We supply contractors who refit flats, hotels and small offices where no heating unit may be seen.
We need a concealed floor-standing fan coil: the indoor half of a split heat pump, hidden in a wall void or cabinet under a window.

1. Output: 5.0 kW cooling and 5.8 kW heating, to match our outdoor unit. It runs on R32 at up to 42 bar.
2. Air: at least 850 m³/h against 35 Pa of ductwork, at three fan speeds.
3. Space: a cavity 1,350 mm wide, 850 mm high and 240 mm deep. This includes pipe ends, wall fixings and any clearance the unit needs for air.
4. Mass: 30 kg at most, so that two fitters can lift it. It hangs on M6 wall screws with 4 mm spacers.
5. Duct: a supply duct, 1,102 x 160 mm inside, slips at least 15 mm over the outlet on top. Room air reaches the cavity through a low grille.
6. Pipes, all at the right-hand end: SAE 45° flares for 1/2 inch gas and 1/4 inch liquid pipe, and a drain hose of 25 mm bore.
7. Electrical: 230 V, 50 Hz, earthed. A four-core cable comes from the outdoor unit and a separate three-core cable from a wall controller.
8. Water: condensate must drain by gravity with the unit hung up to 5 mm out of level from end to end. The case must not sweat in a room at 27 °C and 60 % humidity.
9. Care: filters come out without tools. With them out, the standard 80 mm test finger must not reach the fan. Fan and motor must come out at the front with the unit still on the wall.
10. Volume and price: 4,000 a year, for the middle of the market. Cost matters, but not ahead of reliability.
11. Making: we have sheet-metal, machining, tube and assembly shops. Regular suppliers do castings, mouldings, extrusions, rubber, insulation, coatings, springs, electronics and motors.

# The design

## What the numbers ask for

I size for 960 m³/h, above the 850 asked. At 5.8 kW the air then warms by 5,800 / (0.267 m³/s x 1.2 x 1,005) = 18 K.

The other cases that set sizes are:

- **Pressure:** 4.2 MPa in every refrigerant part. I hold soft copper under 60 MPa.
- **Hanging:** 30 kg on two keyholes is 147 N each. On a 6 mm screw in 0.8 mm sheet that is 147 / 4.8 = 31 MPa.
- **Motor:** 60 W at 1,300 rpm is 0.44 N·m.
- **Water:** the pan must still fall to the drain after losing 5 mm to a crooked wall.

## Fitting a large coil into a shallow case

The case is 1,140 x 200 x 610 mm, with a control box on the right end. Air enters from below, passes the fans, crosses a deck into the pressure chamber, then the coil, and leaves at the top. The intake needs 100 mm of free height under it.

The coil has 600 fins of 300 x 44 mm at 1.6 mm pitch, so it is 960 mm long. Its face is 0.288 m² and the air crosses it at 0.93 m/s.

| Coil position | At the brief's 240 mm depth | Verdict |
|---|---|---|
| Flat across the case | About 222 mm of fin fits: 1.25 m/s, and water drips over the fan outlets | Rejected |
| Upright | Same face, but 89 mm before and behind; a drain pan reaching 32 mm behind the coil leaves 57 mm for the air: 5.0 m/s | Rejected |
| Leaning back 25° | The same pan leaves 93 mm, in a 200 mm case: 3.1 m/s | Chosen |

The lean also brings the water to one low edge. It drips in front of a weir in the pan, and the weir stops air passing under the fins.

## Moving the air quietly in 200 mm

Three double-inlet, forward-curved wheels of 130 mm share one line of shafting. Each has two 110 mm inlets.

| Wheels | Speed in the inlets | Velocity pressure |
|---|---|---|
| Two | 7.0 m/s | 30 Pa |
| Three | 4.7 m/s | 13 Pa |

Against a 35 Pa duct, 17 Pa is worth a third wheel. One double-shaft motor drives two wheels directly. A coupling and a 280 mm extension shaft drive the third, with a 6200 bearing at the far end. Set screws on shaft flats carry the torque.

The wheel ends clear the scrolls by 3.8 mm, and the scroll's tongue stands about 11 mm from the blades. Rubber rings hold the motor and bearing in three 1.5 mm steel brackets. Each bracket spans the deck like a beam.

## Getting the fan out, keeping fingers away

Seven screws free the lower front panel. The scrolls split at shaft height, so their bottoms and the bracket straps come away. The rotor then drops and comes forward: its wheels are 134 mm across their rings, and 140 mm is free between the scroll parting and the base.

Two filters hook under the base and come off with a 6 mm pull. Behind each, the opening is cut as 48 slots of 79 x 16 mm. The 3 mm bars take 17 % of the opening, which I accept for the guard. The nearest blade edge that the scroll's inlet leaves open is 150 − 55 − 9 = 86 mm from the base's outer face.

## Refrigerant: two paths, brazed sockets

Twelve hairpins and ten return bends make two circuits of twelve tubes. A distributor feeds them and a header gathers them. The 8 x 0.5 mm tubes slide into 8.2 mm fin collars and are expanded to 8.26 mm, so they grip. The highest hoop stress is at the belled tube mouths: 4.2 x 4.28 / 0.45 = 40 MPa.

## Cold and water

The pan falls 1:100 toward the spigot, or 11 mm over its length. It is polypropylene, which grows about 0.15 mm per metre and kelvin. Over the 810 mm from the fixed screw to the farthest one, 30 K moves it 3.6 mm. The deck's slots allow 4 mm each way.

Foam lines the case above the deck, 6 mm thick at front, back and left, and 10 mm on the deck and at the pipe end. Plastic rails carry the coil, with separate screws to the coil and to the case, so no screw bridges the two.

The control box passes under the drain. Its front wall, stepped roof and riser are one folded strip, turned up under the side foam, so drips find no seam above the terminals.

## Materials and processes at 4,000 a year

Large press tools and a moulded case would be slow to pay back at this volume. Moulds are kept for shapes that sheet cannot give.

| Pieces | Material and process | What it asks of the shape |
|---|---|---|
| Case, deck, brackets, box | Galvanised DX51D, 0.8 to 1.5 mm, but aluminium 1050 for the front panels; laser or turret punch, press brake | Inner bend radius of one thickness, corner reliefs |
| Fins | Aluminium 1050, 0.15 mm; fin press | Collar height sets the pitch |
| Hairpins, bends, pipes | Copper; tube bender, the straight gas pipe only sawn | Straight ends for sockets |
| Header, distributor, unions | Brass C360; lathe, drill jig | Round or hexagonal bodies, straight holes |
| Pan, scrolls, filter frames | PP; injection mould | Draft, even walls, a slide for the spigot |
| Wheels | PP-GF30 moulded over steel hubs | Rings outside the blades |
| Coil rails | PP bar; sawn, drilled | Through holes |
| Liners, felts | Foam, felt; steel-rule die | Flat shapes |
| Mount rings, pipe bushes | EPDM; compression mould | No deep undercuts |
| Hubs, coupling, extension shaft | Free-cutting steel; turned, zinc plated | Bearing journal ground |

Bought parts include the motor, capacitor, bearing, flare nuts, thermistors, terminal strip, cable clamps, grommets and screws. The circuit board is our own layout; its relays switch the motor's three speed taps.

## Order of assembly

1. Stack the fins and end plates, lace and expand the hairpins, braze the pipework and pressure-test it. Add the rails.
2. Screw scroll tops and brackets under the deck. Lay the deck liner, pan and coil on top.
3. Fit the rotor, straps and scroll bottoms, and spin it.
4. Add the left side, base, right side and back.
5. Fit and wire the control box.
6. Close the top, add the outlet flange and front panels, then the outer insulation, pipe caps and filters.

## Check against the brief

Your answer on the outdoor unit under heating holds up the design's release, as do the costing and the drop test.

| Need | Verdict |
|---|---|
| 5.0 kW cooling | To be tested |
| 5.8 kW heating | To be tested; at risk. Estimate 5.4 kW at 45 °C condensing, so it needs about 47 °C. The outdoor unit's control must hold that at full heating output, which costs some compressor power: can yours do so? |
| 42 bar | Met by calculation: 40 MPa at worst; thinning in the bends to be proved by pressure test |
| 850 m³/h at 35 Pa, three speeds | To be tested; estimate 42 to 51 Pa at 960 m³/h |
| Cavity | Met: 1,209 mm over screw heads and pipe caps, 730 mm with clearance below, 212 mm from foot lip to wall |
| 30 kg, on M6 wall screws | Met by calculation: 29.0 kg, to be proved by weighing the first sample with a complete board. Both front panels are 0.8 mm aluminium; steel ones would add 0.68 m² x 0.8 mm x (7.85 − 2.70) g/cm³ = 2.8 kg and make it 31.8 kg. That sheet costs more and is less stiff, so it must be tried for drumming. To keep the air in, six screws hold the upper one's top edge between its corners, with gaps of 176 mm at most; a single middle screw would leave 563 mm. The 7 mm keyhole slots take the wall screws, at 142 / 4.8 = 29.6 MPa, against a tensile strength of at least 270 MPa for DX51D |
| Duct | Met: 1,100 x 158.6 mm over the corner tabs, with 19 mm of overlap |
| Flares and drain hose | Met: 3/4-16 and 7/16-20 UNF; spigot 26 mm, tapering to 25.4 |
| Electrical | Met for the cable entries and earthing: separate entries and clamps, earth stud, coil earthed. Not shown for the board, which is drawn without its parts: the wall controller's terminals and the spacings at 230 V must still be laid out |
| Drains 5 mm out of level | Met: 6 mm of fall is left; about 0.5 mm of water stays at the spigot's lip |
| No sweating | To be tested; bare flanges and screws are the doubtful places, and their temperature must first be worked out against the room's dew point of 18.6 °C |
| Filters, test finger | Met: no tools; 86 mm against 80 |
| Fan out at the front | Met, with 6 mm to spare in height, or 4 mm over the filters' hooks if the filters stay in. The motor's leads must first be freed in the control box, whose lid is at the right-hand end |
| Middle-market price | Not costed: bought parts, tooling shared over 4,000 a year and shop hours must be added up before release |

**Weak spots I accept or must watch**

- The 0.15 mm fins weigh about 1 kg more than 0.1 mm ones would.
- The pan comes out only after the coil.
- Along the shaft, the fan set is estimated to ring at 17 to 19 Hz, which is its low speed. The mount rings need harder or softer rubber to bring this clear of all three speeds; the first samples' run-up must then prove it.
- A drop in the carton is unproved. So that the fan set doesn't swing on its rubber rings, a foam block 84 mm high is packed between the base and the motor before the lower front panel goes on. A tag over the cable entry tells the fitter to take that panel off and the block out. Block and tag aren't in the model yet, and the packed unit must pass a drop test before release.

design.py (build123d, millimetres) builds the pieces and their assembly, and ends with product, the parts list, where each made piece names the folder of its shop programs. Its other words: bodies: what moves as one, the first standing still; joins: how the copies of a body hold; joints: a tree, each at 0 in the pose drawn; cables: drawn only; order: each copy with the way it comes from, and how far; show: about six seconds of the product at work; stands: false if it is held, hung or bolted down; mounted: what a wall, door or bench holds; set: formed after fitting; in_place: wound, tied or threaded where it sits; yearly: how many are made in a year; spec: the ratings, loads, sizes and flows of such a product. Part 1 of 3:

FILE: design.py
"""Concealed floor-standing indoor unit of a split heat pump: case, fan deck, coil, drain pan and control box."""
import math
from collections import namedtuple

from build123d import *


X, Y, Z = Vector(1, 0, 0), Vector(0, 1, 0), Vector(0, 0, 1)
LOW = (Align.CENTER, Align.CENTER, Align.MIN)

# Case. Its sheets share one origin, the lower left front corner; every inner bend radius is one thickness.
W, D, H = 1140, 200, 610
SKIN, T, THICK = 0.8, 1, 1.5  # panels, frame, fan brackets
RIM, RETURN = 18, 22  # flanges of the frame, returns of the back panel
PILOT, CLEAR, BOSS_HOLE, BOSS_D = 3.2, 4.8, 3.4, 8.4  # for 4.2 mm tapping screws in sheet and in plastic
LOWER_W, LOWER_H, SEAM = 1056, 196, 0.6  # lower front panel
POST_X, POST_H = 1034, 222  # wide front flange of the right side
LIP_X, LIP_END, LIP = 1088, W - 6, 10  # its foot lip
DECK_Z, DECK_SKIRT, DECK_END = 250, 76, 26  # partition between fans and coil
BASE_Z, BASE_SCREW_Z, INTAKE_X, INTAKE_Y, INTAKE_L, INTAKE_W = 10, 20, (300, 830), 106, 490, 150  # the wheels pass out over the base
GUARD_SLOTS, GUARD_BAR = (6, 8), 3  # bars across each intake keep a hand from the wheels while its filter is out
LEG_X, LEG_Y = (22, W - 22), (40, D - 40)  # the intake needs 100 mm under it: the unit hangs so high, or accessory legs screw on here
DUCT_X, DUCT_Y0, DUCT_Y1, DUCT_H, DUCT_TAB = 20, 18, 175, 20, 20  # outlet flange
DUCT_MID, DUCT_SCREW_PITCH, DUCT_HOLE_PITCH, DUCT_END_PITCH, DUCT_HOLE_Z = (DUCT_Y0 + DUCT_Y1) / 2, 155, 102.5, 80, 12
KEYHOLE_X, KEYHOLE_Z, WALL_HOLE_Z = (200, W - 200), 480, 38  # for the fitter's M6 wall screws and 4 mm spacers
COLLAR = 0.9  # drawn round the screw holes of the back panel

# Insulation
FELT, FOAM, FACING, LINER, THICK_LINER = 1, 3, 2, 6, 10
POCKET, POCKET_LAP, BACK_FELT_Z = (24, 44), 10, 560  # room in the back liner for a wall screw's head
BAND_Z, FELT_X, FELT_EDGE, SIDE_FELT_Z, FOAM_Z = 452, 1065, 8, 515, 244
PAD_Z, PAD_H, PAD_LEFT, PAD_RIGHT = 582, 20, (30, 60), (966, 1120)
COVER_Y0, COVER_Y1, COVER_Z0, COVER_Z1, FACING_Y, FACING_Z = 9, 120, 388, 513, 99, 440
PIPE_WINDOW = (COVER_Y0 + 16, COVER_Z0 + 12, COVER_Y1 - 2, COVER_Z1 - 10)

# Control box
BOX_X, BOX_Y0, BOX_Y1, BOX_H, STEP_Y, STEP_Z = W + 45, 2, 164, 304, 62, 220
HOOK_Z, HOOK_W, LID_LAP, LID_PLAY, SLIT_Z = (48, 158), 20, 7, 0.6, (20, 158)
UPSTAND_Y, UPSTAND_Z = (5, STEP_Y - 3), FOAM_Z + 4  # the step's roof turns up the side, under the foam
ENTRY, ENTRY_D = (W + 23, 134), 30
WALL_ENTRY = (W + 21, 75)  # in the rear wall, for the wall controller's cable
WAYS, WAY_D = [(100, 110), (145, 110)], 12  # into the fan chamber: for the motor's leads and, apart, for the sensors'
BOARD_Y, BOARD_Z, BOARD_W, BOARD_L, BOARD_T, BOARD_EDGE, BOARD_HOLE, STANDOFF = 66, 130, 80, 130, 1.6, 5, 3.2, 10
BOARD_HOLES = [(x, y) for x in (BOARD_EDGE, BOARD_W - BOARD_EDGE) for y in (BOARD_EDGE, BOARD_L / 2, BOARD_L - BOARD_EDGE)]
SUPPLY_PLUG, MOTOR_PLUG, SENSOR_PLUGS, MAINS_PITCH, SENSOR_PITCH = (17, 62), (17, 24), [(74, 15), (74, 26)], 7.62, 2.5  # first pins
STRIP_AT, EARTH_AT, CAPACITOR_AT = (40, 180), (17, 162), (100, 35)  # y and z on the box's floor
CLAMP_AT = [(24, ENTRY[1]), (138, WALL_ENTRY[1])]  # each in line with its entry

# Fans
FAN_X, AXIS_Y, AXIS_Z = (165, 460, 890), 91, 150
WHEEL_R, WHEEL_EYE, WHEEL_L, BLADES, BLADE_R, BLADE_ROOT, BLADE_TIP, RING, RING_W = 65, 53, 166, 30, 11, 2.6, 1, 2, 6
HUB_D, HUB_BACK, HUB_OUT, HUB_SCREW, BLADE_TURN = 22, 6, 22, 15, 4  # the set screw and its key pass between two blades
SHAFT, SHAFT_PLAY, FLAT, JOURNAL, JOURNAL_FIT = 12, 0.04, 1, 10, 0.01  # the journal is ground m5 for a 6200 bearing
SCROLL_W, SCROLL_WALL, DRAFT, INLET_R, BELL = 176, 2, 1, 55, 6
SCROLL_FRONT, SCROLL_REAR, SCROLL_TOP, TONGUE_Y, MOUTH = 83, 100, 78, 26, DECK_Z + 3 - AXIS_Z
EAR_X, EAR_Y, EAR_T, EAR_BOSS = 97, (-76, 88), 2.5, 12
POSTS = [(x, SCROLL_TOP - SCROLL_FRONT) for x in (-60, 60)]
MOTOR_X, MOTOR_D, MOTOR_L, SEAT_D, COUPLING_X, COUPLING_L = 675, 112, 100, 30, 306, 40
MOUNT_D, MOUNT_L, MOUNT_RIM, MOUNT_RIM_D, SQUEEZE, STRETCH = 48, 26, 4, 58, 0.8, 0.4  # the last two a side
BRACKET_W, BRACKET_TOP, BRACKET_TAB, TAB_Z, STRAP_W, STRAP_AT = 90, 22, 19, 5, 18, (11, 36)
BEAM_END, BEAM_H, BEAM_SCREW = 6, 25, 14  # each bracket spans the partition as a beam, screwed beside its folded edges
BEARING_LEG, BEARING_X, BEARING_W = 26, 25, 9  # the bearing lies between its bracket's saddle and the strap
EXTENSION_L = COUPLING_X - 1 - BEARING_X
FILTER_RIM, FILTER_T, FILTER_RIB, FILTER_CELLS, MESH_T, MESH_LAP = 15, 2.5, 3, (6, 2), 0.5, 4
# A filter hangs in the base by its hooks; a pull on its tab lifts the pip out and slides the hooks off
FILTER_HOOKS = [(x, y) for x in (-190, -30, 30, 190) for y in (-88, 80)]
CATCH_W, CATCH_POST, CATCH_REACH, CATCH_GAP, CATCH_T, FILTER_SLIDE = 10, 2.5, 5, T + 0.3, 1.6, 6
PIP_Y, PIP_D, PIP_H, PULL_TAB = 85, 4, 0.8, (60, 2, 5.5)

# Coil. Its own axes: x up the slope, y toward the outlet, z along the tubes.
COIL_X, COIL_Y, COIL_Z, COIL_TILT = 45, 48, 299, 25  # the top edge of the fins presses into the back liner
FIN_L, FIN_W, FIN_T, FIN_PITCH, FINS, PACKS = 300, 44, 0.15, 1.6, 50, 12
TUBE, TUBE_WALL, BELLED, TUBE_PITCH, TUBES, BRAZE_GAP = 8, 0.5, 9, 25, 12, 0.1
FIN_HOLE, EXPANDED = 8.2, 8.26  # the tubes are laced in loose, then a bullet expands them into the collars
COIL_L, ROW = FIN_PITCH * FINS * PACKS, TUBE_PITCH * math.sin(math.radians(60)) / 2
REAR_ROW = [((i + 0.25) * TUBE_PITCH, -ROW) for i in range(TUBES)]
FRONT_ROW = [((i + 0.75) * TUBE_PITCH, ROW) for i in range(TUBES)]
CIRCUITS = [REAR_ROW[5::-1] + FRONT_ROW[:6], REAR_ROW[6:] + FRONT_ROW[:5:-1]]  # the tubes in the order of flow
HAIRPIN_OUT, JOINT_AT, JOINT_L, BEND_LEG = 9, COIL_L + 5, 8, 22
PIPE_R, ELBOW_R, ELBOW_LEG, FEED_LEG, FEED_ANGLE, FEED_SPREAD = 16, 12, 20, 19, 20, 5
HEADER_D, HEADER_BORE, HEADER_FROM, HEADER_L, HEADER_DEEP, HEADER_SOCKET, PLUG_D, PLUG_L = 22, 10.5, 131, 65, 57, 5.5, 14, 5
HEADER_Z, HEADER_STOP = JOINT_AT + ELBOW_LEG + ELBOW_R, HEADER_D / 2 - HEADER_SOCKET
GAS_AT, LIQUID_AT, SPLIT_AT = (183.5, 41.5), (129.5, -3.5), ((REAR_ROW[5][0] + REAR_ROW[6][0]) / 2, -ROW)
SPLIT_D, SPLIT_L, SOCKET, PIPE_WALL, LIQUID_R, LIQUID_ANGLE = 22, 26, 8, 0.8, 13, 30
ELBOW_REACH = GAS_AT[1] - ROW - HEADER_STOP
FEED_OFFSET = TUBE_PITCH / 2 - FEED_SPREAD
FEED_L = 2 * FEED_LEG + FEED_OFFSET / math.tan(math.radians(FEED_ANGLE))
SPLIT_Z = JOINT_AT + FEED_L - SOCKET
PLATE_FOOT, PLATE_BACK, LINER_SQUEEZE = 288, 187, LINER / 4  # the plates' lower edges end inside the pan
RAIL_W, RAIL_D, RAIL_Z, RAIL_L = 15, 25, 313, 200  # plastic rails keep the cold plates off the back panel
COIL_EARTH_AT = (155, 390)  # so the coil has an earth lead of its own
RAIL_SIDE_Y, RAIL_SIDE_Z, RAIL_BACK_Z = 19, (20, 170), (45, 145)  # screws from the plate and, apart, from the back

# SAE J513 45 degree flares: 3/4-16 UNF for 1/2 inch pipe, 7/16-20 UNF for 1/4 inch pipe
Flare = namedtuple("Flare", "pipe stub thread pitch bore nose neck af thread_l nut_af nut_l nut_hex engaged start cap_l hole sleeve_neck sleeve_d")
GAS = Flare(12.7, 12, 19.05, 25.4 / 16, 10, 16.4, 16, 22, 10, 24, 26, 19, 8, W + 11, 8, 26, 27, 38)
LIQUID = Flare(6.35, 6, 11.11, 25.4 / 20, 4.4, 9, 9, 14, 7, 17, 17, 12, 6, W + 3, 7, 18, 19, 30)
UNION_NECK, UNION_HEX, UNION_RELIEF, UNION_NOSE, CAP_WALL, CAP_GAP, SLEEVE_L, TIE_AT = 9, 6, 3, 2, 0.9, 1.3, 19, 6.5
BUSH_L, BUSH_LIP, BUSH_SQUEEZE = 8, 1.5, 0.5

# Drain: the spigot takes a hose of 25 mm bore
DRAIN_Y, DRAIN_Z, DRAIN_D, DRAIN_BORE, DRAIN_OUT, DRAIN_RING, DRAIN_RING_H = 31, 284, 26, 20, 20, 39, 2
PAN_X0, PAN_X1, PAN_Y0, PAN_Y1, PAN_TOP, PAN_WALL, PAN_R, WEIR_Y = T + LINER + 1, W - T - THICK_LINER - 1, 8, 100, 312, 2.5, 6, 72
PAN_FOOT, PAN_SLOT = DECK_Z + 0.7 * THICK_LINER, 8  # its skirt seals in the deck liner; it grows from the screw by the spigot
PAN_FALL = 1 / 100  # toward the right and toward the front
WING_X, WING_Y, DRY_CORNER = (62, 990), 192, (1095, 130)  # wings reach under the coil's ends and the pipes
PAN_RIM = [(PAN_X0, PAN_Y0), (PAN_X1, PAN_Y0), (PAN_X1, DRY_CORNER[1]), DRY_CORNER, (DRY_CORNER[0], WING_Y), (WING_X[1], WING_Y),
           (WING_X[1], PAN_Y1), (WING_X[0], PAN_Y1), (WING_X[0], WING_Y), (PAN_X0, WING_Y)]
SENSOR_AT, SENSOR_WAY, SENSOR_D, SENSOR_L = (1090, 100), (1115, 160), 5, 25
LEAD_X, LEAD_Y = (795, 1030), 24  # clips that hang the motor's leads under the partition


def front(y):
    """Sketch in x and z; its normal points to the front."""
    return Plane.XZ.offset(-y)


def at(way, points):
    """Places whose z axes point that way."""
    return [Plane(p, z_dir=way).location for p in points]


def spaced(middle, pitch, count):
    return [middle + (i - (count - 1) / 2) * pitch for i in range(count)]


COIL = Plane((COIL_X, COIL_Y, COIL_Z), x_dir=Z.rotate(Axis.X, -COIL_TILT), z_dir=X)
FLOOR = Plane.YZ.offset(W + T)  # the inside of the control box
GAS_YZ, LIQUID_YZ = (tuple(COIL.from_local_coords(p))[1:] for p in (GAS_AT, LIQUID_AT))
PLATE_X = (COIL_X - T, COIL_X + COIL_L)
RAILS = [Location((x, D - SKIN, RAIL_Z)) for x in (COIL_X + RAIL_W / 2, COIL_X + COIL_L - RAIL_W / 2)]
MOUNT_X = (MOTOR_X + MOTOR_L / 2 + MOUNT_RIM, MOTOR_X - MOTOR_L / 2 - MOUNT_RIM, BEARING_LEG)
MOUNTS = [Plane((x, AXIS_Y, AXIS_Z), z_dir=way).location for x, way in zip(MOUNT_X, (X, -X, X))]
BRACKETS = [Location((x, AXIS_Y, AXIS_Z)) for x in (MOUNT_X[0], MOUNT_X[1] - BRACKET_TAB, MOUNT_X[2])]
SCROLLS = [Location((x, AXIS_Y, AXIS_Z)) for x in FAN_X]
HANG = DECK_Z - T - AXIS_Z  # from the fan shaft up to the partition

# Screws, by the face that the head bears on
EDGE_SCREWS = at(-Y, [(x, 0, z) for x in (7, W - 7) for z in (378, 590)])
UPPER_TOP_SCREWS = at(-Y, [(x, 0, H - 11) for x in spaced(W / 2, DUCT_SCREW_PITCH, 6)])  # between the screws of the outlet flange
ROW_SCREWS = at(-Y, [(x, 0, 232) for x in (100, 357, 723, 980)])
LOWER_TOP_SCREWS = at(-Y, [(x, 0, 184) for x in (172, 482, 899)])
LOWER_END_SCREWS = at(-Y, [(x, 0, z) for x in (8, LOWER_W - 12) for z in (9, 148)])
DUCT_SCREW_X, DUCT_SCREW_Y = spaced(0, DUCT_SCREW_PITCH, 7), spaced(0, DUCT_END_PITCH, 2)
DUCT_SCREWS = at(Z, [(W / 2 + x, y, H + SKIN) for x in DUCT_SCREW_X for y in (DUCT_Y0 - RIM / 2, DUCT_Y1 + RIM / 2)]
                 + [(x, DUCT_MID + y, H + SKIN) for y in DUCT_SCREW_Y for x in (DUCT_X - RIM / 2, W - DUCT_X + RIM / 2)])
CORNER_SCREWS = at(Z, [(x, y, H) for x in (10, W - 10) for y in (10, D - 10)])
RETURN_SCREWS = [p for way, x in ((-X, -SKIN), (X, W + SKIN)) for p in at(way, [(x, D - 12, z) for z in spaced(356, 241, 3)])]
SPARE_HOLES = at(X, [(x, D - 12, 540) for x in (0, W)])
COVER_SCREWS = at(X, [(W + SKIN, COVER_Y0 + 8, z) for z in (COVER_Z0 + 8, COVER_Z1 - 8)])
LID_SCREWS = at(X, [(BOX_X + SKIN, BOX_Y1 - 9, z) for z in (52, 256)])
FRAME_HOLES = [(22, 233), (130, 233), (40, BASE_SCREW_Z), (130, BASE_SCREW_Z)]  # y and z, through the sides into partition and base
SIDE_SCREWS = at(-X, [(0, *p) for p in FRAME_HOLES])
BOX_SCREWS = at(X, [(W + T, *p) for p in FRAME_HOLES])
BACK_SCREWS = at(Y, [(x, D, z) for x in (310, 675, 1060) for z in (BASE_SCREW_Z, DECK_Z - 10)])
RAIL_BACK_SCREWS = [rail * p for rail in RAILS for p in at(Y, [(0, SKIN, z) for z in RAIL_BACK_Z])]
RAIL_SIDE_SCREWS = [rail * p for rail, side in zip(RAILS, (-1, 1)) for p in at(side * X, [(side * (RAIL_W / 2 + T), -RAIL_SIDE_Y, z) for z in RAIL_SIDE_Z])]
PAN_SCREWS = at(-Z, [(x, 40, DECK_Z - T) for x in (270, 775, 1080)])
POST_SCREWS = [s * Pos(x, y, HANG + T) for s in SCROLLS for x, y in POSTS]
EARS = [(side * EAR_X, y) for side in (-1, 1) for y in EAR_Y]
EAR_SCREWS = [s * p for s in SCROLLS for p in at(-Z, [(x, y, -EAR_T) for x, y in EARS])]
TOP_SCREWS = [Pos(-BRACKET_TOP / 2, y - AXIS_Y, HANG + T) for y in (BEAM_SCREW, D - BEAM_SCREW)]
STRAP_SCREWS = at(-Z, [(STRAP_AT[0], side * STRAP_AT[1], TAB_Z - THICK) for side in (-1, 1)])
BRACKET_SCREWS = [b * p for b in BRACKETS for p in TOP_SCREWS]
FILTERS = [Location((x, INTAKE_Y, BASE_Z - T - FILTER_T)) for x in INTAKE_X]

# Bought parts in the control box and at the intake
CLIP_T, CLIP_W, CLIP_REACH = 1.2, 10, 8
CLAMP_BAR, CLAMP_PITCH, CLAMP_JAW, CLAMP_POST = (30, 12, 6), 20, 2, 14  # two bars close on any cable from 11 down to 4 mm
STRIP_POLES, STRIP_PITCH, STRIP_W, STRIP_H, STRIP_DECK, STRIP_HOLE = 4, 8, 16.5, 13, 6.4, 2.7
STRIP_Z, STRIP_TUBE, STRIP_BORE, STRIP_SY, STRIP_THREAD, STRIP_HEAD = 3.4, 4.4, 2.8, 4.2, 2.5, 4
STRIP_TUBES = at(Y, [(x, 0, STRIP_Z) for x in spaced(0, STRIP_PITCH, STRIP_POLES)])
STRIP_CLAMPS = [(x, side * STRIP_SY) for x in spaced(0, STRIP_PITCH, STRIP_POLES) for side in (-1, 1)]
CAPACITOR, CAPACITOR_HX, CAPACITOR_EAR, WIRE = (47, 30, 18), 29.5, 2.5, 1.8
CAPACITOR_LEADS = at(Y, [(x, CAPACITOR[1] / 2 + 27, CAPACITOR[2] / 2) for x in spaced(0, CAPACITOR[0] / 2, 2)])
LUG_T, LUG_NECK, LUG_BARREL, WASHER_T, SPRING_WASHER_T = 0.8, 7.8, 4, 0.8, 0.5
LUG_SLEEVE = at(X, [(LUG_NECK, 0, LUG_BARREL / 2)])[0]
CLAMPS = [FLOOR.location * Location((*p, CLAMP_POST - T + CLAMP_BAR[2]), 90) for p in CLAMP_AT]  # where their bars meet
CLAMP_POSTS = [clamp * Pos(x, 0, -CLAMP_BAR[2] - CLAMP_POST) for clamp in CLAMPS for x in spaced(0, CLAMP_PITCH, 2)]
SENSOR_CLIP = Location((*SENSOR_AT, BASE_Z))
SMALL_CLIP_SCREW = Pos(SENSOR_D / 2 + CLIP_REACH, 0, 2 * CLIP_T)
SENSOR_SCREW = SENSOR_CLIP * SMALL_CLIP_SCREW
LEAD_CLIPS = [Location((x, LEAD_Y, DECK_Z - T), (180, 0, -90)) for x in LEAD_X]
LEAD_SCREWS = [clip * SMALL_CLIP_SCREW for clip in LEAD_CLIPS]
STRIP, EARTH, CAPACITOR_PLACE = (FLOOR.location * place for place in (Pos(*STRIP_AT), Location(EARTH_AT, 90), Pos(*CAPACITOR_AT)))
COIL_EARTH = Plane.YZ.offset(PLATE_X[1] + T).location * Location(COIL_EARTH_AT, 90)
LUG, COIL_LUG = (place * Pos(0, 0, WASHER_T) for place in (EARTH, COIL_EARTH))
COIL_EARTH_SCREW = COIL_LUG * Pos(0, 0, LUG_T + SPRING_WASHER_T)
STRIP_SCREWS = [STRIP * Pos(side * STRIP_PITCH, 0, STRIP_DECK) for side in (-1, 1)]
CAPACITOR_SCREW = CAPACITOR_PLACE * Pos(CAPACITOR_HX, 0, CAPACITOR_EAR)
BOARD = Plane.YZ.offset(W + STANDOFF).location * Pos(BOARD_Y, BOARD_Z)
WALL_GROMMET = at(Y, [(WALL_ENTRY[0], BOX_Y1, WALL_ENTRY[1])])[0]


def patch(u0, v0, u1, v1, mode=Mode.ADD):
    """A rectangle between two corners, in the open sketch."""
    with Locations(((u0 + u1) / 2, (v0 + v1) / 2)):
        Rectangle(abs(u1 - u0), abs(v1 - v0), mode=mode)


def pierce(places, d, deep=8):
    """Holes through the sheets under these screws, in the open part."""
    with Locations(*places):
        Cylinder(d / 2, deep, mode=Mode.SUBTRACT)


def flange(start, end, sheet, way, length, t, wider=0):
    """A square bend and its flange. The outer corner runs from start to end; 'sheet' points into the parent."""
    run = Vector(end) - Vector(start)
    plane = Plane(start, x_dir=sheet, z_dir=sheet.cross(way))
    with BuildPart() as part:
        with BuildSketch(plane):
            with Locations((2 * t, 2 * t)):
                Circle(2 * t)
                Circle(t, mode=Mode.SUBTRACT)
            patch(0, 0, 2 * t, 2 * t, Mode.INTERSECT)
        extrude(amount=run.length, dir=run.normalized())
        with BuildSketch(Plane(plane.origin - run.normalized() * wider, plane.x_dir, plane.z_dir)):
            patch(0, 2 * t, t, length)
        extrude(amount=run.length + 2 * wider, dir=run.normalized())
    return part.part


def turned(profile):
    """The solid of an (r, z) outline about z."""
    with BuildPart() as part:
        with BuildSketch(Plane.XZ):
            Polygon(*profile, align=None)
        revolve(axis=Axis.Z)
    return part.part


def drilled(d, depth):
    """What a 118 degree drill takes, from the origin along z."""
    return turned([(0, 0), (d / 2, 0), (d / 2, depth), (0, depth + d / 2 / math.tan(math.radians(59)))])


def core_pin(depth):
    """The drafted hole for a tapping screw in a boss, from its mouth along z."""
    return turned([(0, 0), (BOSS_HOLE / 2, 0), (BOSS_HOLE / 2 - depth / 100, depth), (0, depth)])

# ---------------------------------------------------------------- case

def side_plate(x, inward):
    """What both sides share: the web, and flanges at the front and the top."""
    top = H - T
    with BuildPart() as part:
        with BuildSketch(Plane.YZ.offset(x)):
            patch(SKIN + 2 * T, 0, D - 2 * SKIN, top - 2 * T)
        extrude(amount=T, dir=inward)
        add(flange((x, SKIN, 0), (x, SKIN, top - 3 * T), Y, inward, RIM, T))
        add(flange((x, SKIN + 3 * T, top), (x, D - 2 * SKIN, top), -Z, inward, RIM, T))
    return part.part


def pierce_side():
    pierce(EDGE_SCREWS + LOWER_END_SCREWS + CORNER_SCREWS + DUCT_SCREWS[-4:] + RETURN_SCREWS + COVER_SCREWS + SPARE_HOLES, PILOT)
    pierce(SIDE_SCREWS + BOX_SCREWS, CLEAR)


def make_left_side():
    with BuildPart() as part:
        add(side_plate(0, X))
        pierce_side()
    return part.part

def make_right_side(embossed=True):
    with BuildPart() as part:
        add(side_plate(W, -X))
        with BuildSketch(front(SKIN + T)):
            patch(POST_X, 0, W - RIM, POST_H)
        extrude(amount=T)
        with BuildSketch(front(SKIN + T)):
            patch(LIP_X - 2 * T, 0, LIP_END + 2 * T, 2 * T)  # room for the lip's bend, with its reliefs
        extrude(amount=T, mode=Mode.SUBTRACT)
        add(flange((LIP_X, SKIN + T, 0), (LIP_END, SKIN + T, 0), Z, -Y, LIP, T))
        with BuildSketch(Plane.YZ.offset(W)):
            patch(*PIPE_WINDOW)
            with Locations(*WAYS):
                Circle(WAY_D / 2)
        extrude(amount=-T, mode=Mode.SUBTRACT)
        if embossed:
            r = DRAIN_RING / 2
            with Locations(*at(X, [(W, DRAIN_Y, DRAIN_Z)])):
                Cone(r + DRAIN_RING_H, r, DRAIN_RING_H, align=LOW)
                with Locations((0, 0, -T)):
                    Cone(r + DRAIN_RING_H, r, DRAIN_RING_H, align=LOW, mode=Mode.SUBTRACT)
        pierce(at(X, [(W, DRAIN_Y, DRAIN_Z)]), DRAIN_D + 2)
        pierce_side()
        pierce([CAPACITOR_SCREW, *STRIP_SCREWS], CLEAR, 20)  # lets their tips pass
    return part.part


def make_back_panel(formed=True):
    top = H - T
    with BuildPart() as part:
        with BuildSketch(front(D)):
            patch(SKIN, 0, W - SKIN, top - 2 * SKIN)
            with Locations(*[(x, KEYHOLE_Z) for x in KEYHOLE_X]):
                Circle(7, mode=Mode.SUBTRACT)
                with Locations((0, 8)):
                    SlotOverall(24, 7, rotation=90, mode=Mode.SUBTRACT)
            with Locations(*[(x, WALL_HOLE_Z) for x in KEYHOLE_X]):
                Circle(3.5, mode=Mode.SUBTRACT)
        extrude(amount=SKIN)
        for x, inward in ((-SKIN, X), (W + SKIN, -X)):
            add(flange((x, D, 0), (x, D, top - 3 * SKIN), inward, -Y, RETURN, SKIN))
        add(flange((RIM + 2, D, top), (W - RIM - 2, D, top), -Z, -Y, D - DUCT_Y1, SKIN))
        if formed:
            with Locations(*[Pos(0, 0, -2 * SKIN - T - COLLAR) * screw for screw in DUCT_SCREWS[1:-4:2]]):
                Cylinder((PILOT + SKIN) / 2, COLLAR, align=LOW)
        pierce(RETURN_SCREWS + BACK_SCREWS + RAIL_BACK_SCREWS + SPARE_HOLES, CLEAR)
        pierce(DUCT_SCREWS, PILOT, 10)
    return part.part


def make_upper_panel():
    with BuildPart() as part:
        with BuildSketch(front(SKIN)):
            patch(0, LOWER_H + SEAM, W, H)
            patch(LOWER_W + SEAM, 0, W, POST_H, Mode.SUBTRACT)
        extrude(amount=SKIN)
        pierce(EDGE_SCREWS + UPPER_TOP_SCREWS + ROW_SCREWS, CLEAR)
    return part.part


def make_lower_panel():
    with BuildPart() as part:
        with BuildSketch(front(SKIN)) as blank:
            patch(0, 0, LOWER_W, LOWER_H)
            fillet(blank.vertices(), 3)
        extrude(amount=SKIN)
        pierce(LOWER_TOP_SCREWS + LOWER_END_SCREWS, CLEAR)
    return part.part


def make_top_plate():
    with BuildPart() as part:
        with BuildSketch(Plane.XY.offset(H - T)):
            patch(0, SKIN + 2 * T, W, D)
            patch(DUCT_X + T, DUCT_Y0 + T, W - DUCT_X - T, DUCT_Y1 - T, Mode.SUBTRACT)
        extrude(amount=T)
        add(flange((RIM + 2, SKIN, H), (W - RIM - 2, SKIN, H), Y, -Z, RIM + 2, T))
        pierce(UPPER_TOP_SCREWS + DUCT_SCREWS[:-4:2], PILOT)
        pierce(CORNER_SCREWS + DUCT_SCREWS[1:-4:2] + DUCT_SCREWS[-4:], CLEAR)
    return part.part


def duct_angle(half, screws, holes):
    """An angle of the outlet flange along x: its upright's outer face on y = 0, its foot toward -y."""
    with BuildPart() as part:
        with BuildSketch(front(SKIN)):
            patch(-half, 2 * SKIN, half, DUCT_H)
            with Locations(*[(x, DUCT_HOLE_Z) for x in holes]):
                Circle(PILOT / 2, mode=Mode.SUBTRACT)
        extrude(amount=SKIN)
        add(flange((1 - half, SKIN, 0), (half - 1, SKIN, 0), Z, -Y, RIM + SKIN, SKIN))
        pierce([Pos(x, -RIM / 2) for x in screws], CLEAR)
    return part.part


def make_long_angle():
    return duct_angle(W / 2 - DUCT_X - 2 * SKIN, DUCT_SCREW_X, spaced(0, DUCT_HOLE_PITCH, 11))


def make_end_angle():
    half = (DUCT_Y1 - DUCT_Y0) / 2 + SKIN
    with BuildPart() as part:
        add(duct_angle(half - 2 * SKIN, DUCT_SCREW_Y, spaced(0, DUCT_HOLE_PITCH, 2)))
        for side in (-1, 1):  # tabs that wrap round the long angles
            add(flange((side * half, 0, 3), (side * half, 0, DUCT_H), -side * X, Y, DUCT_TAB, SKIN))
    return part.part


def tray(z, front_skirt, end_skirt, way):
    """A shelf between the sides, flanged downward at the front and that way at the back and the ends."""
    corner = z - T if way == Z else z
    with BuildPart() as part:
        with BuildSketch(Plane.XY.offset(z - T)):
            patch(3 * T, SKIN + 2 * T, W - 3 * T, D - SKIN - 2 * T)
        extrude(amount=T)
        add(flange((RIM + 2, SKIN, z), (POST_X - 2, SKIN, z), Y, -Z, front_skirt, T))
        add(flange((5, D - SKIN, corner), (W - 5, D - SKIN, corner), -Y, way, RIM, T))
        for x, inward in ((T, X), (W - T, -X)):
            add(flange((x, 12, corner), (x, D - 5, corner), inward, way, end_skirt, T))
        pierce(SIDE_SCREWS + BOX_SCREWS + BACK_SCREWS, PILOT)
    return part.part


def make_partition():
    lean = HANG * math.tan(math.radians(DRAFT)) - SCROLL_WALL - 0.4
    with BuildPart() as part:
        add(tray(DECK_Z, DECK_SKIRT, DECK_END, -Z))
        with BuildSketch(Plane.XY.offset(DECK_Z)):
            with Locations(*[(x, AXIS_Y) for x in FAN_X]):
                patch(lean - SCROLL_W / 2, TONGUE_Y + lean, SCROLL_W / 2 - lean, SCROLL_REAR - lean)
            with Locations(SENSOR_WAY):
                Circle(WAY_D / 2)
            with Locations(*[tuple(screw.position)[:2] for screw in PAN_SCREWS[:-1]]):
                SlotOverall(CLEAR + PAN_SLOT, CLEAR)
        extrude(amount=-T, mode=Mode.SUBTRACT)
        pierce(ROW_SCREWS + LOWER_TOP_SCREWS + LEAD_SCREWS, PILOT)
        pierce(POST_SCREWS + BRACKET_SCREWS + PAN_SCREWS[-1:], CLEAR)
    return part.part


def make_base():
    length, width = ((size + GUARD_BAR) / n for size, n in zip((INTAKE_L, INTAKE_W), GUARD_SLOTS))
    with BuildPart() as part:
        add(tray(BASE_Z, BASE_Z, RIM, Z))
        with BuildSketch(Plane.XY.offset(BASE_Z)):
            with Locations(*[(x, INTAKE_Y) for x in INTAKE_X]):
                with GridLocations(length, width, *GUARD_SLOTS):
                    Rectangle(length - GUARD_BAR, width - GUARD_BAR)
                with Locations(*FILTER_HOOKS):
                    patch(-CATCH_W / 2 - 1.5, -FILTER_SLIDE - 0.5, CATCH_W / 2 + 1.5, CATCH_POST + 0.3)
                with Locations((0, PIP_Y)):
                    SlotOverall(2 * PIP_D, PIP_D + 0.4)
            for screw in LOWER_END_SCREWS[::2]:  # room for their tips
                patch(screw.position.X - 5, 0, screw.position.X + 5, 11)
        extrude(amount=-T, mode=Mode.SUBTRACT)
        pierce([SENSOR_SCREW, *[Pos(x, y, BASE_Z) for x in LEG_X for y in LEG_Y]], PILOT)
    return part.part


def make_pipe_cover():
    with BuildPart() as part:
        with BuildSketch(Plane.YZ.offset(W)):
            patch(COVER_Y0, COVER_Z0, COVER_Y1, COVER_Z1)
            for flare, place in ((GAS, GAS_YZ), (LIQUID, LIQUID_YZ)):
                with Locations(place):
                    Circle(flare.hole / 2, mode=Mode.SUBTRACT)  # passes the union's hexagon
        extrude(amount=SKIN)
        pierce(COVER_SCREWS, CLEAR)
    return part.part


# ---------------------------------------------------------------- insulation

def make_felt_band():
    with BuildPart() as part:
        with BuildSketch(front(0)):
            patch(-FELT, BAND_Z, W + FELT, H)
        extrude(amount=FELT)
        pierce(EDGE_SCREWS + UPPER_TOP_SCREWS, 10)
    return part.part


def felt_strip(x0, x1, z0):
    with BuildPart() as part:
        with BuildSketch(front(0)):
            patch(x0, z0, x1, BAND_Z)
        extrude(amount=FELT)
        pierce(EDGE_SCREWS, 10)
    return part.part


def make_left_felt():
    return felt_strip(-FELT, FELT_EDGE, LOWER_H + 2)


def make_right_felt():
    return felt_strip(FELT_X, W + FELT, POST_H)


def make_side_felt():
    with BuildPart() as part:
        with BuildSketch(Plane.YZ.offset(W)):
            patch(0, SIDE_FELT_Z, D - RETURN - 1, H - T)
            patch(0, POST_H, FELT_EDGE, SIDE_FELT_Z)
            patch(UPSTAND_Y[0], 0, D, UPSTAND_Z, Mode.SUBTRACT)
        extrude(amount=FELT)
    return part.part


def make_back_felt():
    with BuildPart() as part:
        with BuildSketch(front(D + FELT)):
            patch(0, BACK_FELT_Z, W, H - T - 2 * SKIN)
        extrude(amount=FELT)
    return part.part


def make_side_foam():
    ring = DRAIN_RING + 2 * DRAIN_RING_H + 6
    with BuildPart() as part:
        with BuildSketch(Plane.YZ.offset(W)):
            patch(FELT_EDGE, FOAM_Z, D - RETURN - 1, SIDE_FELT_Z)
            patch(0, COVER_Z0, COVER_Y1, H, Mode.SUBTRACT)
            patch(STEP_Y, 0, D, BOX_H, Mode.SUBTRACT)
            with Locations((DRAIN_Y, DRAIN_Z)):
                Circle(ring / 2, mode=Mode.SUBTRACT)
        extrude(amount=FOAM)
    return part.part


def make_cover_facing():
    with BuildPart() as part:
        with BuildSketch(Plane.YZ.offset(W + SKIN)):
            patch(COVER_Y0, COVER_Z0, FACING_Y, COVER_Z1)
            patch(COVER_Y0, COVER_Z0, COVER_Y1, FACING_Z)
            for flare, place in ((GAS, GAS_YZ), (LIQUID, LIQUID_YZ)):
                with Locations(place):
                    Circle(flare.sleeve_neck / 2, mode=Mode.SUBTRACT)
        extrude(amount=FACING)
        pierce(COVER_SCREWS, 9)
    return part.part


def make_back_liner():
    with BuildPart() as part:
        with BuildSketch(front(D - SKIN)):
            patch(12, DECK_Z, W - 12, H - 4)
            with Locations(*[(rail.position.X, RAIL_Z + RAIL_L / 2) for rail in RAILS]):
                Rectangle(RAIL_W, RAIL_L, mode=Mode.SUBTRACT)
            with Locations(*[(x, KEYHOLE_Z + 8) for x in KEYHOLE_X]):
                Rectangle(*POCKET, mode=Mode.SUBTRACT)
        extrude(amount=LINER)
    return part.part


def make_keyhole_cover():
    """Shuts the pocket behind a keyhole against the fans' pressure."""
    with BuildPart() as part:
        with BuildSketch(Plane.XZ):
            Rectangle(*[size + 2 * POCKET_LAP for size in POCKET])
        extrude(amount=FACING)
    return part.part


def make_front_liner():
    with BuildPart() as part:
        with BuildSketch(front(SKIN + LINER)):
            patch(RIM + 2, DECK_Z + 1, W - RIM - 2, H - RIM - 4)
        extrude(amount=LINER)
    return part.part


def make_side_liner():
    with BuildPart() as part:
        with BuildSketch(Plane.YZ.offset(T)):
            patch(14, DECK_Z + THICK_LINER, D - RIM, H - 4)
        extrude(amount=LINER)
    return part.part


def make_right_liner():
    """Keeps the cold of the pipe end off the side and the control box."""
    with BuildPart() as part:
        with BuildSketch(Plane.YZ.offset(W - T)):
            patch(SKIN + LINER, DECK_Z + THICK_LINER, D - RIM, H - 12)
            patch(*PIPE_WINDOW, Mode.SUBTRACT)
            with Locations((DRAIN_Y, DRAIN_Z)):
                Circle(DRAIN_D / 2, mode=Mode.SUBTRACT)
        extrude(amount=-THICK_LINER)
    return part.part


def make_deck_liner():
    """Covers the partition under the pan, and shuts the room air out of the hollow under the pan's cold floor."""
    with BuildPart() as part:
        with BuildSketch(Plane.XY.offset(DECK_Z)):
            patch(T, SKIN + LINER, W - T, D - SKIN - LINER)
            patch(WING_X[0] + 4, PAN_Y1 + 4, WING_X[1] - 4, D, Mode.SUBTRACT)
            with Locations(SENSOR_WAY):
                Circle(WAY_D / 2 + 3, mode=Mode.SUBTRACT)
        extrude(amount=THICK_LINER)
        pierce(PAN_SCREWS + LEAD_SCREWS, 12, 3 * THICK_LINER)
        pierce(POST_SCREWS + BRACKET_SCREWS, 9, 3 * THICK_LINER)
    return part.part


def make_pad(x0, x1):
    with BuildPart() as part:
        with BuildSketch(front(D - SKIN - LINER)):
            patch(x0, PAD_Z, x1, PAD_Z + PAD_H)
        extrude(amount=FACING)
    return part.part


# ---------------------------------------------------------------- control box

def make_control_box():
    deep, hook, roof = BOX_X - W, BOX_X + SKIN + LID_PLAY + T, STEP_Z - T
    with BuildPart() as part:
        with BuildSketch(Plane.YZ.offset(W)):
            patch(BOX_Y0 + 2 * T, 2 * T, BOX_Y1 - 2 * T, STEP_Z - 2 * T)
            patch(STEP_Y + 2 * T, 2 * T, BOX_Y1 - 2 * T, BOX_H - 2 * T)
            with Locations(*WAYS):
                Circle(WAY_D / 2, mode=Mode.SUBTRACT)
        extrude(amount=T)
        add(flange((W, BOX_Y0, 3), (W, BOX_Y0, STEP_Z - 2 * T), Y, X, deep, T))
        # front wall, roof, upstand and riser are one strip, so that drips from the drain find no seam over the terminals
        add(flange((W + 3, BOX_Y0, STEP_Z), (BOX_X, BOX_Y0, STEP_Z), -Z, Y, STEP_Y - BOX_Y0 - T, T))
        with BuildSketch(Plane.XY.offset(roof)):
            patch(W + 2 * T, UPSTAND_Y[0], W + 3, UPSTAND_Y[1])
        extrude(amount=T)
        add(flange((W, UPSTAND_Y[0], roof), (W, UPSTAND_Y[1], roof), X, Z, UPSTAND_Z - roof, T))
        add(flange((W + 3, STEP_Y + T, roof), (BOX_X, STEP_Y + T, roof), -Y, Z, BOX_H - 1.5 * T - roof, T))
        with BuildSketch(front(STEP_Y + T)):
            patch(W + 0.5, STEP_Z + 2 * T, W + 3, BOX_H - 2 * T)
        extrude(amount=T)
        add(flange((W, STEP_Y + 2, BOX_H), (W, BOX_Y1 - 3, BOX_H), -Z, X, deep, T, wider=2.5))
        add(flange((W, BOX_Y0 + 3, 0), (W, BOX_Y1 - 3, 0), Z, X, deep, T, wider=2.5))
        add(flange((W, BOX_Y1, 3), (W, BOX_Y1, BOX_H - 3), -Y, X, deep - 2 * T, T, wider=1.5))
        add(flange((BOX_X, BOX_Y1, 3), (BOX_X, BOX_Y1, BOX_H - 3), -X, -Y, 16, T))
        for z in HOOK_Z:  # the lid slides under these
            with BuildSketch(front(BOX_Y0)):
                patch(BOX_X, z - HOOK_W / 2, hook - 2 * T, z + HOOK_W / 2)
            extrude(amount=-T)
            add(flange((hook, BOX_Y0, z - HOOK_W / 2), (hook, BOX_Y0, z + HOOK_W / 2), -X, Y, LID_LAP + T, T))
        with BuildSketch(front(BOX_Y0)):
            with Locations(ENTRY):
                Circle(ENTRY_D / 2)
            with Locations(*[(ENTRY[0], z) for z in SLIT_Z]):
                SlotOverall(15, 1.5)
        extrude(amount=-T, mode=Mode.SUBTRACT)
        pierce(BOX_SCREWS, CLEAR)
        pierce([*LID_SCREWS, CAPACITOR_SCREW], PILOT)
        pierce([WALL_GROMMET], WAY_D)
        pierce(CLAMP_POSTS, 7.1)  # M4 clinch standoffs
        pierce(STRIP_SCREWS, 1.7, 20)
        pierce([BOARD * Pos(x, y, -STANDOFF) for x, y in BOARD_HOLES], 4.2)  # M3 clinch standoffs
        pierce([EARTH], 4)  # M4 clinch stud
    return part.part


def make_box_lid():
    face, top, roof, step = BOX_X + SKIN, BOX_H + SKIN + LID_PLAY, STEP_Z + SKIN + LID_PLAY, STEP_Y + T + LID_PLAY
    with BuildPart() as part:
        with BuildSketch(Plane.YZ.offset(BOX_X)):
            patch(BOX_Y0, 0, BOX_Y1, roof - 2 * SKIN)
            patch(step + 2 * SKIN, 0, BOX_Y1, top - 2 * SKIN)
            with Locations(*[(BOX_Y0, z) for z in HOOK_Z]):  # it rests on the walls, and clears the hooks
                Rectangle(2 * (T + LID_PLAY), HOOK_W + 2 * LID_PLAY, mode=Mode.SUBTRACT)
        extrude(amount=SKIN)
        add(flange((face, step + 3, top), (face, BOX_Y1 - 8, top), -Z, -X, LID_LAP, SKIN))
        add(flange((face, BOX_Y0, roof), (face, STEP_Y - LID_LAP - 2, roof), -Z, -X, LID_LAP, SKIN))
        add(flange((face, step, STEP_Z + 3), (face, step, BOX_H - 3), Y, -X, LID_LAP, SKIN))
        pierce(LID_SCREWS, CLEAR)
    return part.part


def make_board():
    with BuildPart() as part:
        with BuildSketch():
            patch(0, 0, BOARD_W, BOARD_L)
            with Locations(*BOARD_HOLES):
                Circle(BOARD_HOLE / 2, mode=Mode.SUBTRACT)
        extrude(amount=BOARD_T)
    return part.part

# ---------------------------------------------------------------- fans

def scroll_body(upper, grow):
    """Half of the volute about the fan's axis x, solid: its room, or with grow its outside."""
    lean, half, sign = MOUTH * math.tan(math.radians(DRAFT)), SCROLL_W / 2 + grow, 1 if upper else -1
    with BuildPart() as part:
        with BuildSketch(Plane.YZ) as volute:
            if upper:
                with Locations((SCROLL_TOP - SCROLL_FRONT, 0)):
                    Circle(SCROLL_TOP + grow)
                Polygon((TONGUE_Y - grow, 0), (SCROLL_REAR + grow, 0), (SCROLL_REAR + grow - lean, MOUTH), (TONGUE_Y - grow + lean, MOUTH), align=None)
            else:
                with Locations(((SCROLL_REAR - SCROLL_FRONT) / 2, 0)):
                    Circle((SCROLL_REAR + SCROLL_FRONT) / 2 + grow)
            patch(-D, 0, D, sign * MOUTH, Mode.INTERSECT)
            if upper:
                fillet([v for v in volute.vertices() if 1 < v.Y < MOUTH - 1], 4 - grow)  # the tongue
        extrude(amount=half, both=True)
        with BuildSketch(Plane.XZ):
            with Locations(Rot(0, 0, 0 if upper else 180)):
                Trapezoid(2 * half, MOUTH, 90 - DRAFT, align=(Align.CENTER, Align.MIN))
        extrude(amount=D, both=True, mode=Mode.INTERSECT)
        mouth = SCROLL_W / 2 + SCROLL_WALL + BELL  # the inlets flare outward
        flare, r = BELL + 0.75 * grow, INLET_R + BELL + 1.4 * grow
        with BuildSketch():
            Polygon((-mouth, 0), (mouth, 0), (mouth, r), (mouth - flare, r - flare), (flare - mouth, r - flare), (-mouth, r), align=None)
        revolve(axis=Axis.X if upper else Axis.X.reverse(), revolution_arc=180)
    return part.part

def make_scroll(upper):
    way = Z if upper else -Z
    with BuildPart() as part:
        add(scroll_body(upper, SCROLL_WALL))
        with BuildSketch():
            for x, y in EARS:
                with Locations((x - math.copysign(3, x), y)):
                    RectangleRounded(18, 12, 3)
        extrude(amount=EAR_T, dir=way)
        if upper:
            with Locations(*EARS):
                Cone(BOSS_D / 2 + 0.2, BOSS_D / 2, EAR_BOSS, align=LOW)
                add(core_pin(EAR_BOSS), mode=Mode.SUBTRACT)
            with Locations(*[(x, y, SCROLL_TOP) for x, y in POSTS]):
                Cone(BOSS_D / 2 + 0.3, BOSS_D / 2, HANG - SCROLL_TOP, align=LOW)
            with Locations(*at(-Z, [(x, y, HANG) for x, y in POSTS])):
                add(core_pin(HANG - SCROLL_TOP - SCROLL_WALL), mode=Mode.SUBTRACT)
        else:
            pierce([Pos(*p) for p in EARS], CLEAR)
        add(scroll_body(upper, 0), mode=Mode.SUBTRACT)
    return part.part


def make_wheel():
    half, rim = WHEEL_L / 2, WHEEL_R + RING
    with BuildPart() as blade:  # curved forward, thinning from the disc to both ends
        with BuildSketch(Plane.XZ.rotated((0, 0, -115))):
            Polygon(*[(BLADE_R + side * t / 2, side * z) for side in (1, -1) for t, z in ((BLADE_TIP, -half), (BLADE_ROOT, 0), (BLADE_TIP, half))], align=None)
        revolve(axis=Axis.Z, revolution_arc=100)
    with BuildPart() as trimmed:
        with Locations((WHEEL_EYE + 3, BLADE_R)):
            add(blade.part)
        add(turned([(WHEEL_EYE, 0), (WHEEL_EYE + 1, -half), (WHEEL_R, -half), (WHEEL_R, half), (WHEEL_EYE + 1, half)]), mode=Mode.INTERSECT)
    with BuildPart() as part:
        add(turned([(HUB_D / 2, -HUB_BACK), (HUB_D / 2 + 2.5, -HUB_BACK), (HUB_D / 2 + 2.7, -1.5), (rim, -1), (rim, 1),
                    (HUB_D / 2 + 2.7, 1.5), (HUB_D / 2 + 2.5, HUB_BACK), (HUB_D / 2, HUB_BACK)]))
        with PolarLocations(0, BLADES, BLADE_TURN):
            add(trimmed.part)
        add([turned([(WHEEL_R, side * half), (rim, side * half), (rim, side * (half - RING_W + 0.1)), (WHEEL_R, side * (half - RING_W))]) for side in (-1, 1)])
    return part.part


def sleeve(z0, z1, screws):
    """A steel sleeve for the fan shaft, with M5 set screws along x."""
    with BuildPart() as part:
        with Locations((0, 0, z0)):
            Cylinder(HUB_D / 2, z1 - z0, align=LOW)
        chamfer(part.edges().filter_by(GeomType.CIRCLE), 0.5)
        Hole(SHAFT / 2)
        with Locations(*at(X, [(0, 0, z) for z in screws])):
            Cylinder(2.5, HUB_D, align=LOW, mode=Mode.SUBTRACT)
    return part.part


def make_hub():
    return sleeve(-HUB_BACK - 2, HUB_OUT, [HUB_SCREW])


def make_coupling():
    return sleeve(-COUPLING_L / 2, COUPLING_L / 2, spaced(0, COUPLING_L / 2, 2))


EXTENSION_FLATS = [(FAN_X[0] - BEARING_X, FAN_X[0] - BEARING_X + 2 * HUB_SCREW), (EXTENSION_L - COUPLING_L / 2, EXTENSION_L)]


def make_extension_shaft():
    r, seat = (SHAFT - SHAFT_PLAY) / 2, (JOURNAL + JOURNAL_FIT) / 2
    with BuildPart() as part:
        add(turned([(0, 0), (seat - 0.5, 0), (seat, 0.5), (seat, BEARING_W), (r, BEARING_W), (r, EXTENSION_L), (0, EXTENSION_L)]))
        with BuildSketch(Plane.XZ):
            for z0, z1 in EXTENSION_FLATS:
                patch(SHAFT / 2 - FLAT, z0, SHAFT, z1)
        extrude(amount=SHAFT, both=True, mode=Mode.SUBTRACT)
    return part.part


def make_fan_bracket():
    half, y0, y1 = BRACKET_W / 2, BEAM_END - AXIS_Y, D - BEAM_END - AXIS_Y
    foot, knee, beam, top = TAB_Z + 2 * THICK, HANG - 2 * BEAM_H, HANG - BEAM_H, HANG - 2 * THICK
    with BuildPart() as part:
        with BuildSketch(Plane.YZ):
            Polygon((-half, foot), (half, foot), (half, knee), (y1, beam), (y1, top), (y0, top), (y0, beam), (-half, knee), align=None)
            Circle(MOUNT_D / 2 - SQUEEZE, mode=Mode.SUBTRACT)
        extrude(amount=THICK)
        add(flange((THICK, y0, HANG), (THICK, y1, HANG), -Z, -X, BRACKET_TOP, THICK))
        for side in (-1, 1):
            add(flange((0, side * (MOUNT_D / 2 + 3), TAB_Z), (0, side * half, TAB_Z), Z, X, BRACKET_TAB, THICK))
        pierce(TOP_SCREWS + STRAP_SCREWS, PILOT)
    return part.part


def make_strap():
    r = MOUNT_D / 2 - SQUEEZE
    with BuildPart() as part:
        with BuildSketch(Plane.YZ):
            Circle(r + THICK)
            Circle(r, mode=Mode.SUBTRACT)
            patch(-MOUNT_D, 0, MOUNT_D, MOUNT_D, Mode.SUBTRACT)
            for side in (-1, 1):
                patch(side * r, 0, side * (r + THICK), TAB_Z - 2 * THICK)
        extrude(amount=STRAP_W)
        for side in (-1, 1):
            add(flange((0, side * r, TAB_Z), (STRAP_W, side * r, TAB_Z), -Z, side * Y, BRACKET_W / 2 - r - 1, THICK))
        pierce(STRAP_SCREWS, CLEAR)
    return part.part


def make_mount_ring():
    return turned([(SEAT_D / 2 - STRETCH, -MOUNT_RIM), (MOUNT_RIM_D / 2, -MOUNT_RIM), (MOUNT_RIM_D / 2, 0), (MOUNT_D / 2, 0),
                   (MOUNT_D / 2, MOUNT_L - MOUNT_RIM), (SEAT_D / 2 - STRETCH, MOUNT_L - MOUNT_RIM)])


def make_filter_mesh():
    with BuildPart() as part:
        with BuildSketch(Plane.XY.offset(FILTER_T)):
            Rectangle(INTAKE_L + 2 * MESH_LAP, INTAKE_W + 2 * MESH_LAP)
        extrude(amount=-MESH_T)
    return part.part


def hook_windows():
    """What the cores take that form the hooks' undersides."""
    core = Box(CATCH_W, CATCH_REACH, FILTER_T + CATCH_GAP + PIP_H, align=(Align.CENTER, Align.MIN, Align.MIN), mode=Mode.PRIVATE)
    return [Pos(x, y + CATCH_POST) * core for x, y in FILTER_HOOKS]


def make_filter_frame():
    length, width = ((size + FILTER_RIB) / n for size, n in zip((INTAKE_L, INTAKE_W), FILTER_CELLS))
    tip, top = CATCH_POST + CATCH_REACH, CATCH_GAP + CATCH_T
    with BuildPart() as hook:
        with BuildSketch(Plane.YZ):
            Polygon((0, 0), (CATCH_POST, 0), (CATCH_POST, CATCH_GAP), (tip - 1.5, CATCH_GAP), (tip, CATCH_GAP + PIP_H), (tip, top), (0, top), align=None)
        extrude(amount=CATCH_W / 2, both=True)
    with BuildPart() as part:
        with BuildSketch():
            RectangleRounded(INTAKE_L + 2 * FILTER_RIM, INTAKE_W + 2 * FILTER_RIM, 5)
            with GridLocations(length, width, *FILTER_CELLS):
                RectangleRounded(length - FILTER_RIB, width - FILTER_RIB, 3, mode=Mode.SUBTRACT)
        extrude(amount=FILTER_T)
        add([make_filter_mesh(), *hook_windows()], mode=Mode.SUBTRACT)
        with Locations(*[(x, y, FILTER_T) for x, y in FILTER_HOOKS]):
            add(hook.part)
        with Locations((0, PIP_Y, FILTER_T)):
            Cone(PIP_D / 2, PIP_D / 2 - PIP_H, PIP_H, align=LOW)
        with BuildSketch():
            with Locations((0, PULL_TAB[1] / 2 - INTAKE_W / 2 - FILTER_RIM)):
                Rectangle(*PULL_TAB[:2])
        extrude(amount=PULL_TAB[2], dir=-Z, taper=2 * DRAFT)
    return part.part


# ---------------------------------------------------------------- coil

def make_fin_pack():
    """Each hole has a drawn collar, which sleeves the tube and spaces the next fin."""
    with BuildPart() as fin:
        with BuildSketch():
            patch(0, -FIN_W / 2, FIN_L, FIN_W / 2)
        extrude(amount=FIN_T)
        with Locations(*REAR_ROW, *FRONT_ROW):
            Cylinder(FIN_HOLE / 2 + FIN_T, FIN_PITCH, align=LOW)
            Hole(FIN_HOLE / 2)
    return fin.solid().fuse(*[Pos(0, 0, i * FIN_PITCH) * fin.solid() for i in range(1, FINS)], glue=True)


def make_coil_plate():
    """At x = 0. It hangs the coil on its rail, walls off the pressure side and drips into the pan."""
    low, high = (COIL.from_local_coords((u, FIN_W / 2)) for u in (-4, FIN_L + 4))
    liner, rail_top = D - SKIN - LINER + LINER_SQUEEZE, RAIL_Z + RAIL_L
    corner = high.Z - (liner - high.Y) * math.tan(math.radians(COIL_TILT))
    with BuildPart() as part:
        with BuildSketch(Plane.YZ):
            Polygon((low.Y, PLATE_FOOT), (PLATE_BACK, PLATE_FOOT), (PLATE_BACK, rail_top - 15), (liner, rail_top), (liner, corner),
                    (high.Y, high.Z), (low.Y, low.Z), align=None)
            with Locations(*[tuple(COIL.from_local_coords(p))[1:] for p in REAR_ROW + FRONT_ROW]):
                Circle(FIN_HOLE / 2, mode=Mode.SUBTRACT)
            with Locations(COIL_EARTH_AT):
                Circle(PILOT / 2, mode=Mode.SUBTRACT)
        extrude(amount=T)
        pierce([Pos(-PLATE_X[0]) * p for p in RAIL_SIDE_SCREWS[:2]], CLEAR)
    return part.part


def make_coil_rail():
    with BuildPart() as part:
        Box(RAIL_W, RAIL_D, RAIL_L, align=(Align.CENTER, Align.MAX, Align.MIN))
        pierce(at(X, [(0, -RAIL_SIDE_Y, z) for z in RAIL_SIDE_Z]) + at(Y, [(0, 0, z) for z in RAIL_BACK_Z]), BOSS_HOLE, 2 * RAIL_D)
    return part.part


def pipe(corners, radius, d, wall):
    """A tube bent in the x-z plane; it starts along z."""
    with BuildPart() as part:
        with BuildLine(Plane.XZ) as path:
            FilletPolyline(*corners, radius=radius)
        with BuildSketch(Plane.XY.offset(corners[0][1])):
            with Locations((corners[0][0], 0)):
                Circle(d / 2)
                Circle(d / 2 - wall, mode=Mode.SUBTRACT)
        sweep(path=path.line)
    return part.part


def u_tube(ends, centre):
    """A U with its open ends at z = ends and the centre of its bend at z = centre."""
    r = TUBE_PITCH / 2
    with BuildPart() as part:
        with BuildLine(Plane.XZ) as path:
            Line((-r, ends), (-r, centre))
            ThreePointArc((-r, centre), (0, centre + math.copysign(r, centre - ends)), (r, centre))
            Line((r, centre), (r, ends))
        with BuildSketch(Plane.XY.offset(ends)):
            with Locations((-r, 0)):
                Circle(TUBE / 2)
                Circle(TUBE / 2 - TUBE_WALL, mode=Mode.SUBTRACT)
        sweep(path=path.line)
    return part.part


def make_hairpin(expanded=True):
    """Once it is in the fins, its legs are expanded and its mouths belled for the return bends."""
    r, bore, start, bell, end = TUBE / 2, (TUBE + BRAZE_GAP) / 2, 1 - HAIRPIN_OUT, JOINT_AT - 3, JOINT_AT + JOINT_L
    if not expanded:
        return u_tube(end, -HAIRPIN_OUT)
    outer = EXPANDED / 2
    inner = math.sqrt(outer ** 2 - r ** 2 + (r - TUBE_WALL) ** 2)
    with BuildPart() as part:
        add(u_tube(start, -HAIRPIN_OUT))
        with GridLocations(TUBE_PITCH, 0, 2, 1):
            add(turned([(r - TUBE_WALL, start), (r, start), (outer, start + 3), (outer, bell), (BELLED / 2, JOINT_AT), (BELLED / 2, end),
                        (bore, end), (bore, JOINT_AT), (inner, bell), (inner, start + 3)]))
    return part.part


def make_return_bend():
    return u_tube(0, BEND_LEG)


def make_feed_tube():
    return pipe([(FEED_OFFSET, 0), (FEED_OFFSET, FEED_LEG), (0, FEED_L - FEED_LEG), (0, FEED_L)], PIPE_R, TUBE, TUBE_WALL)
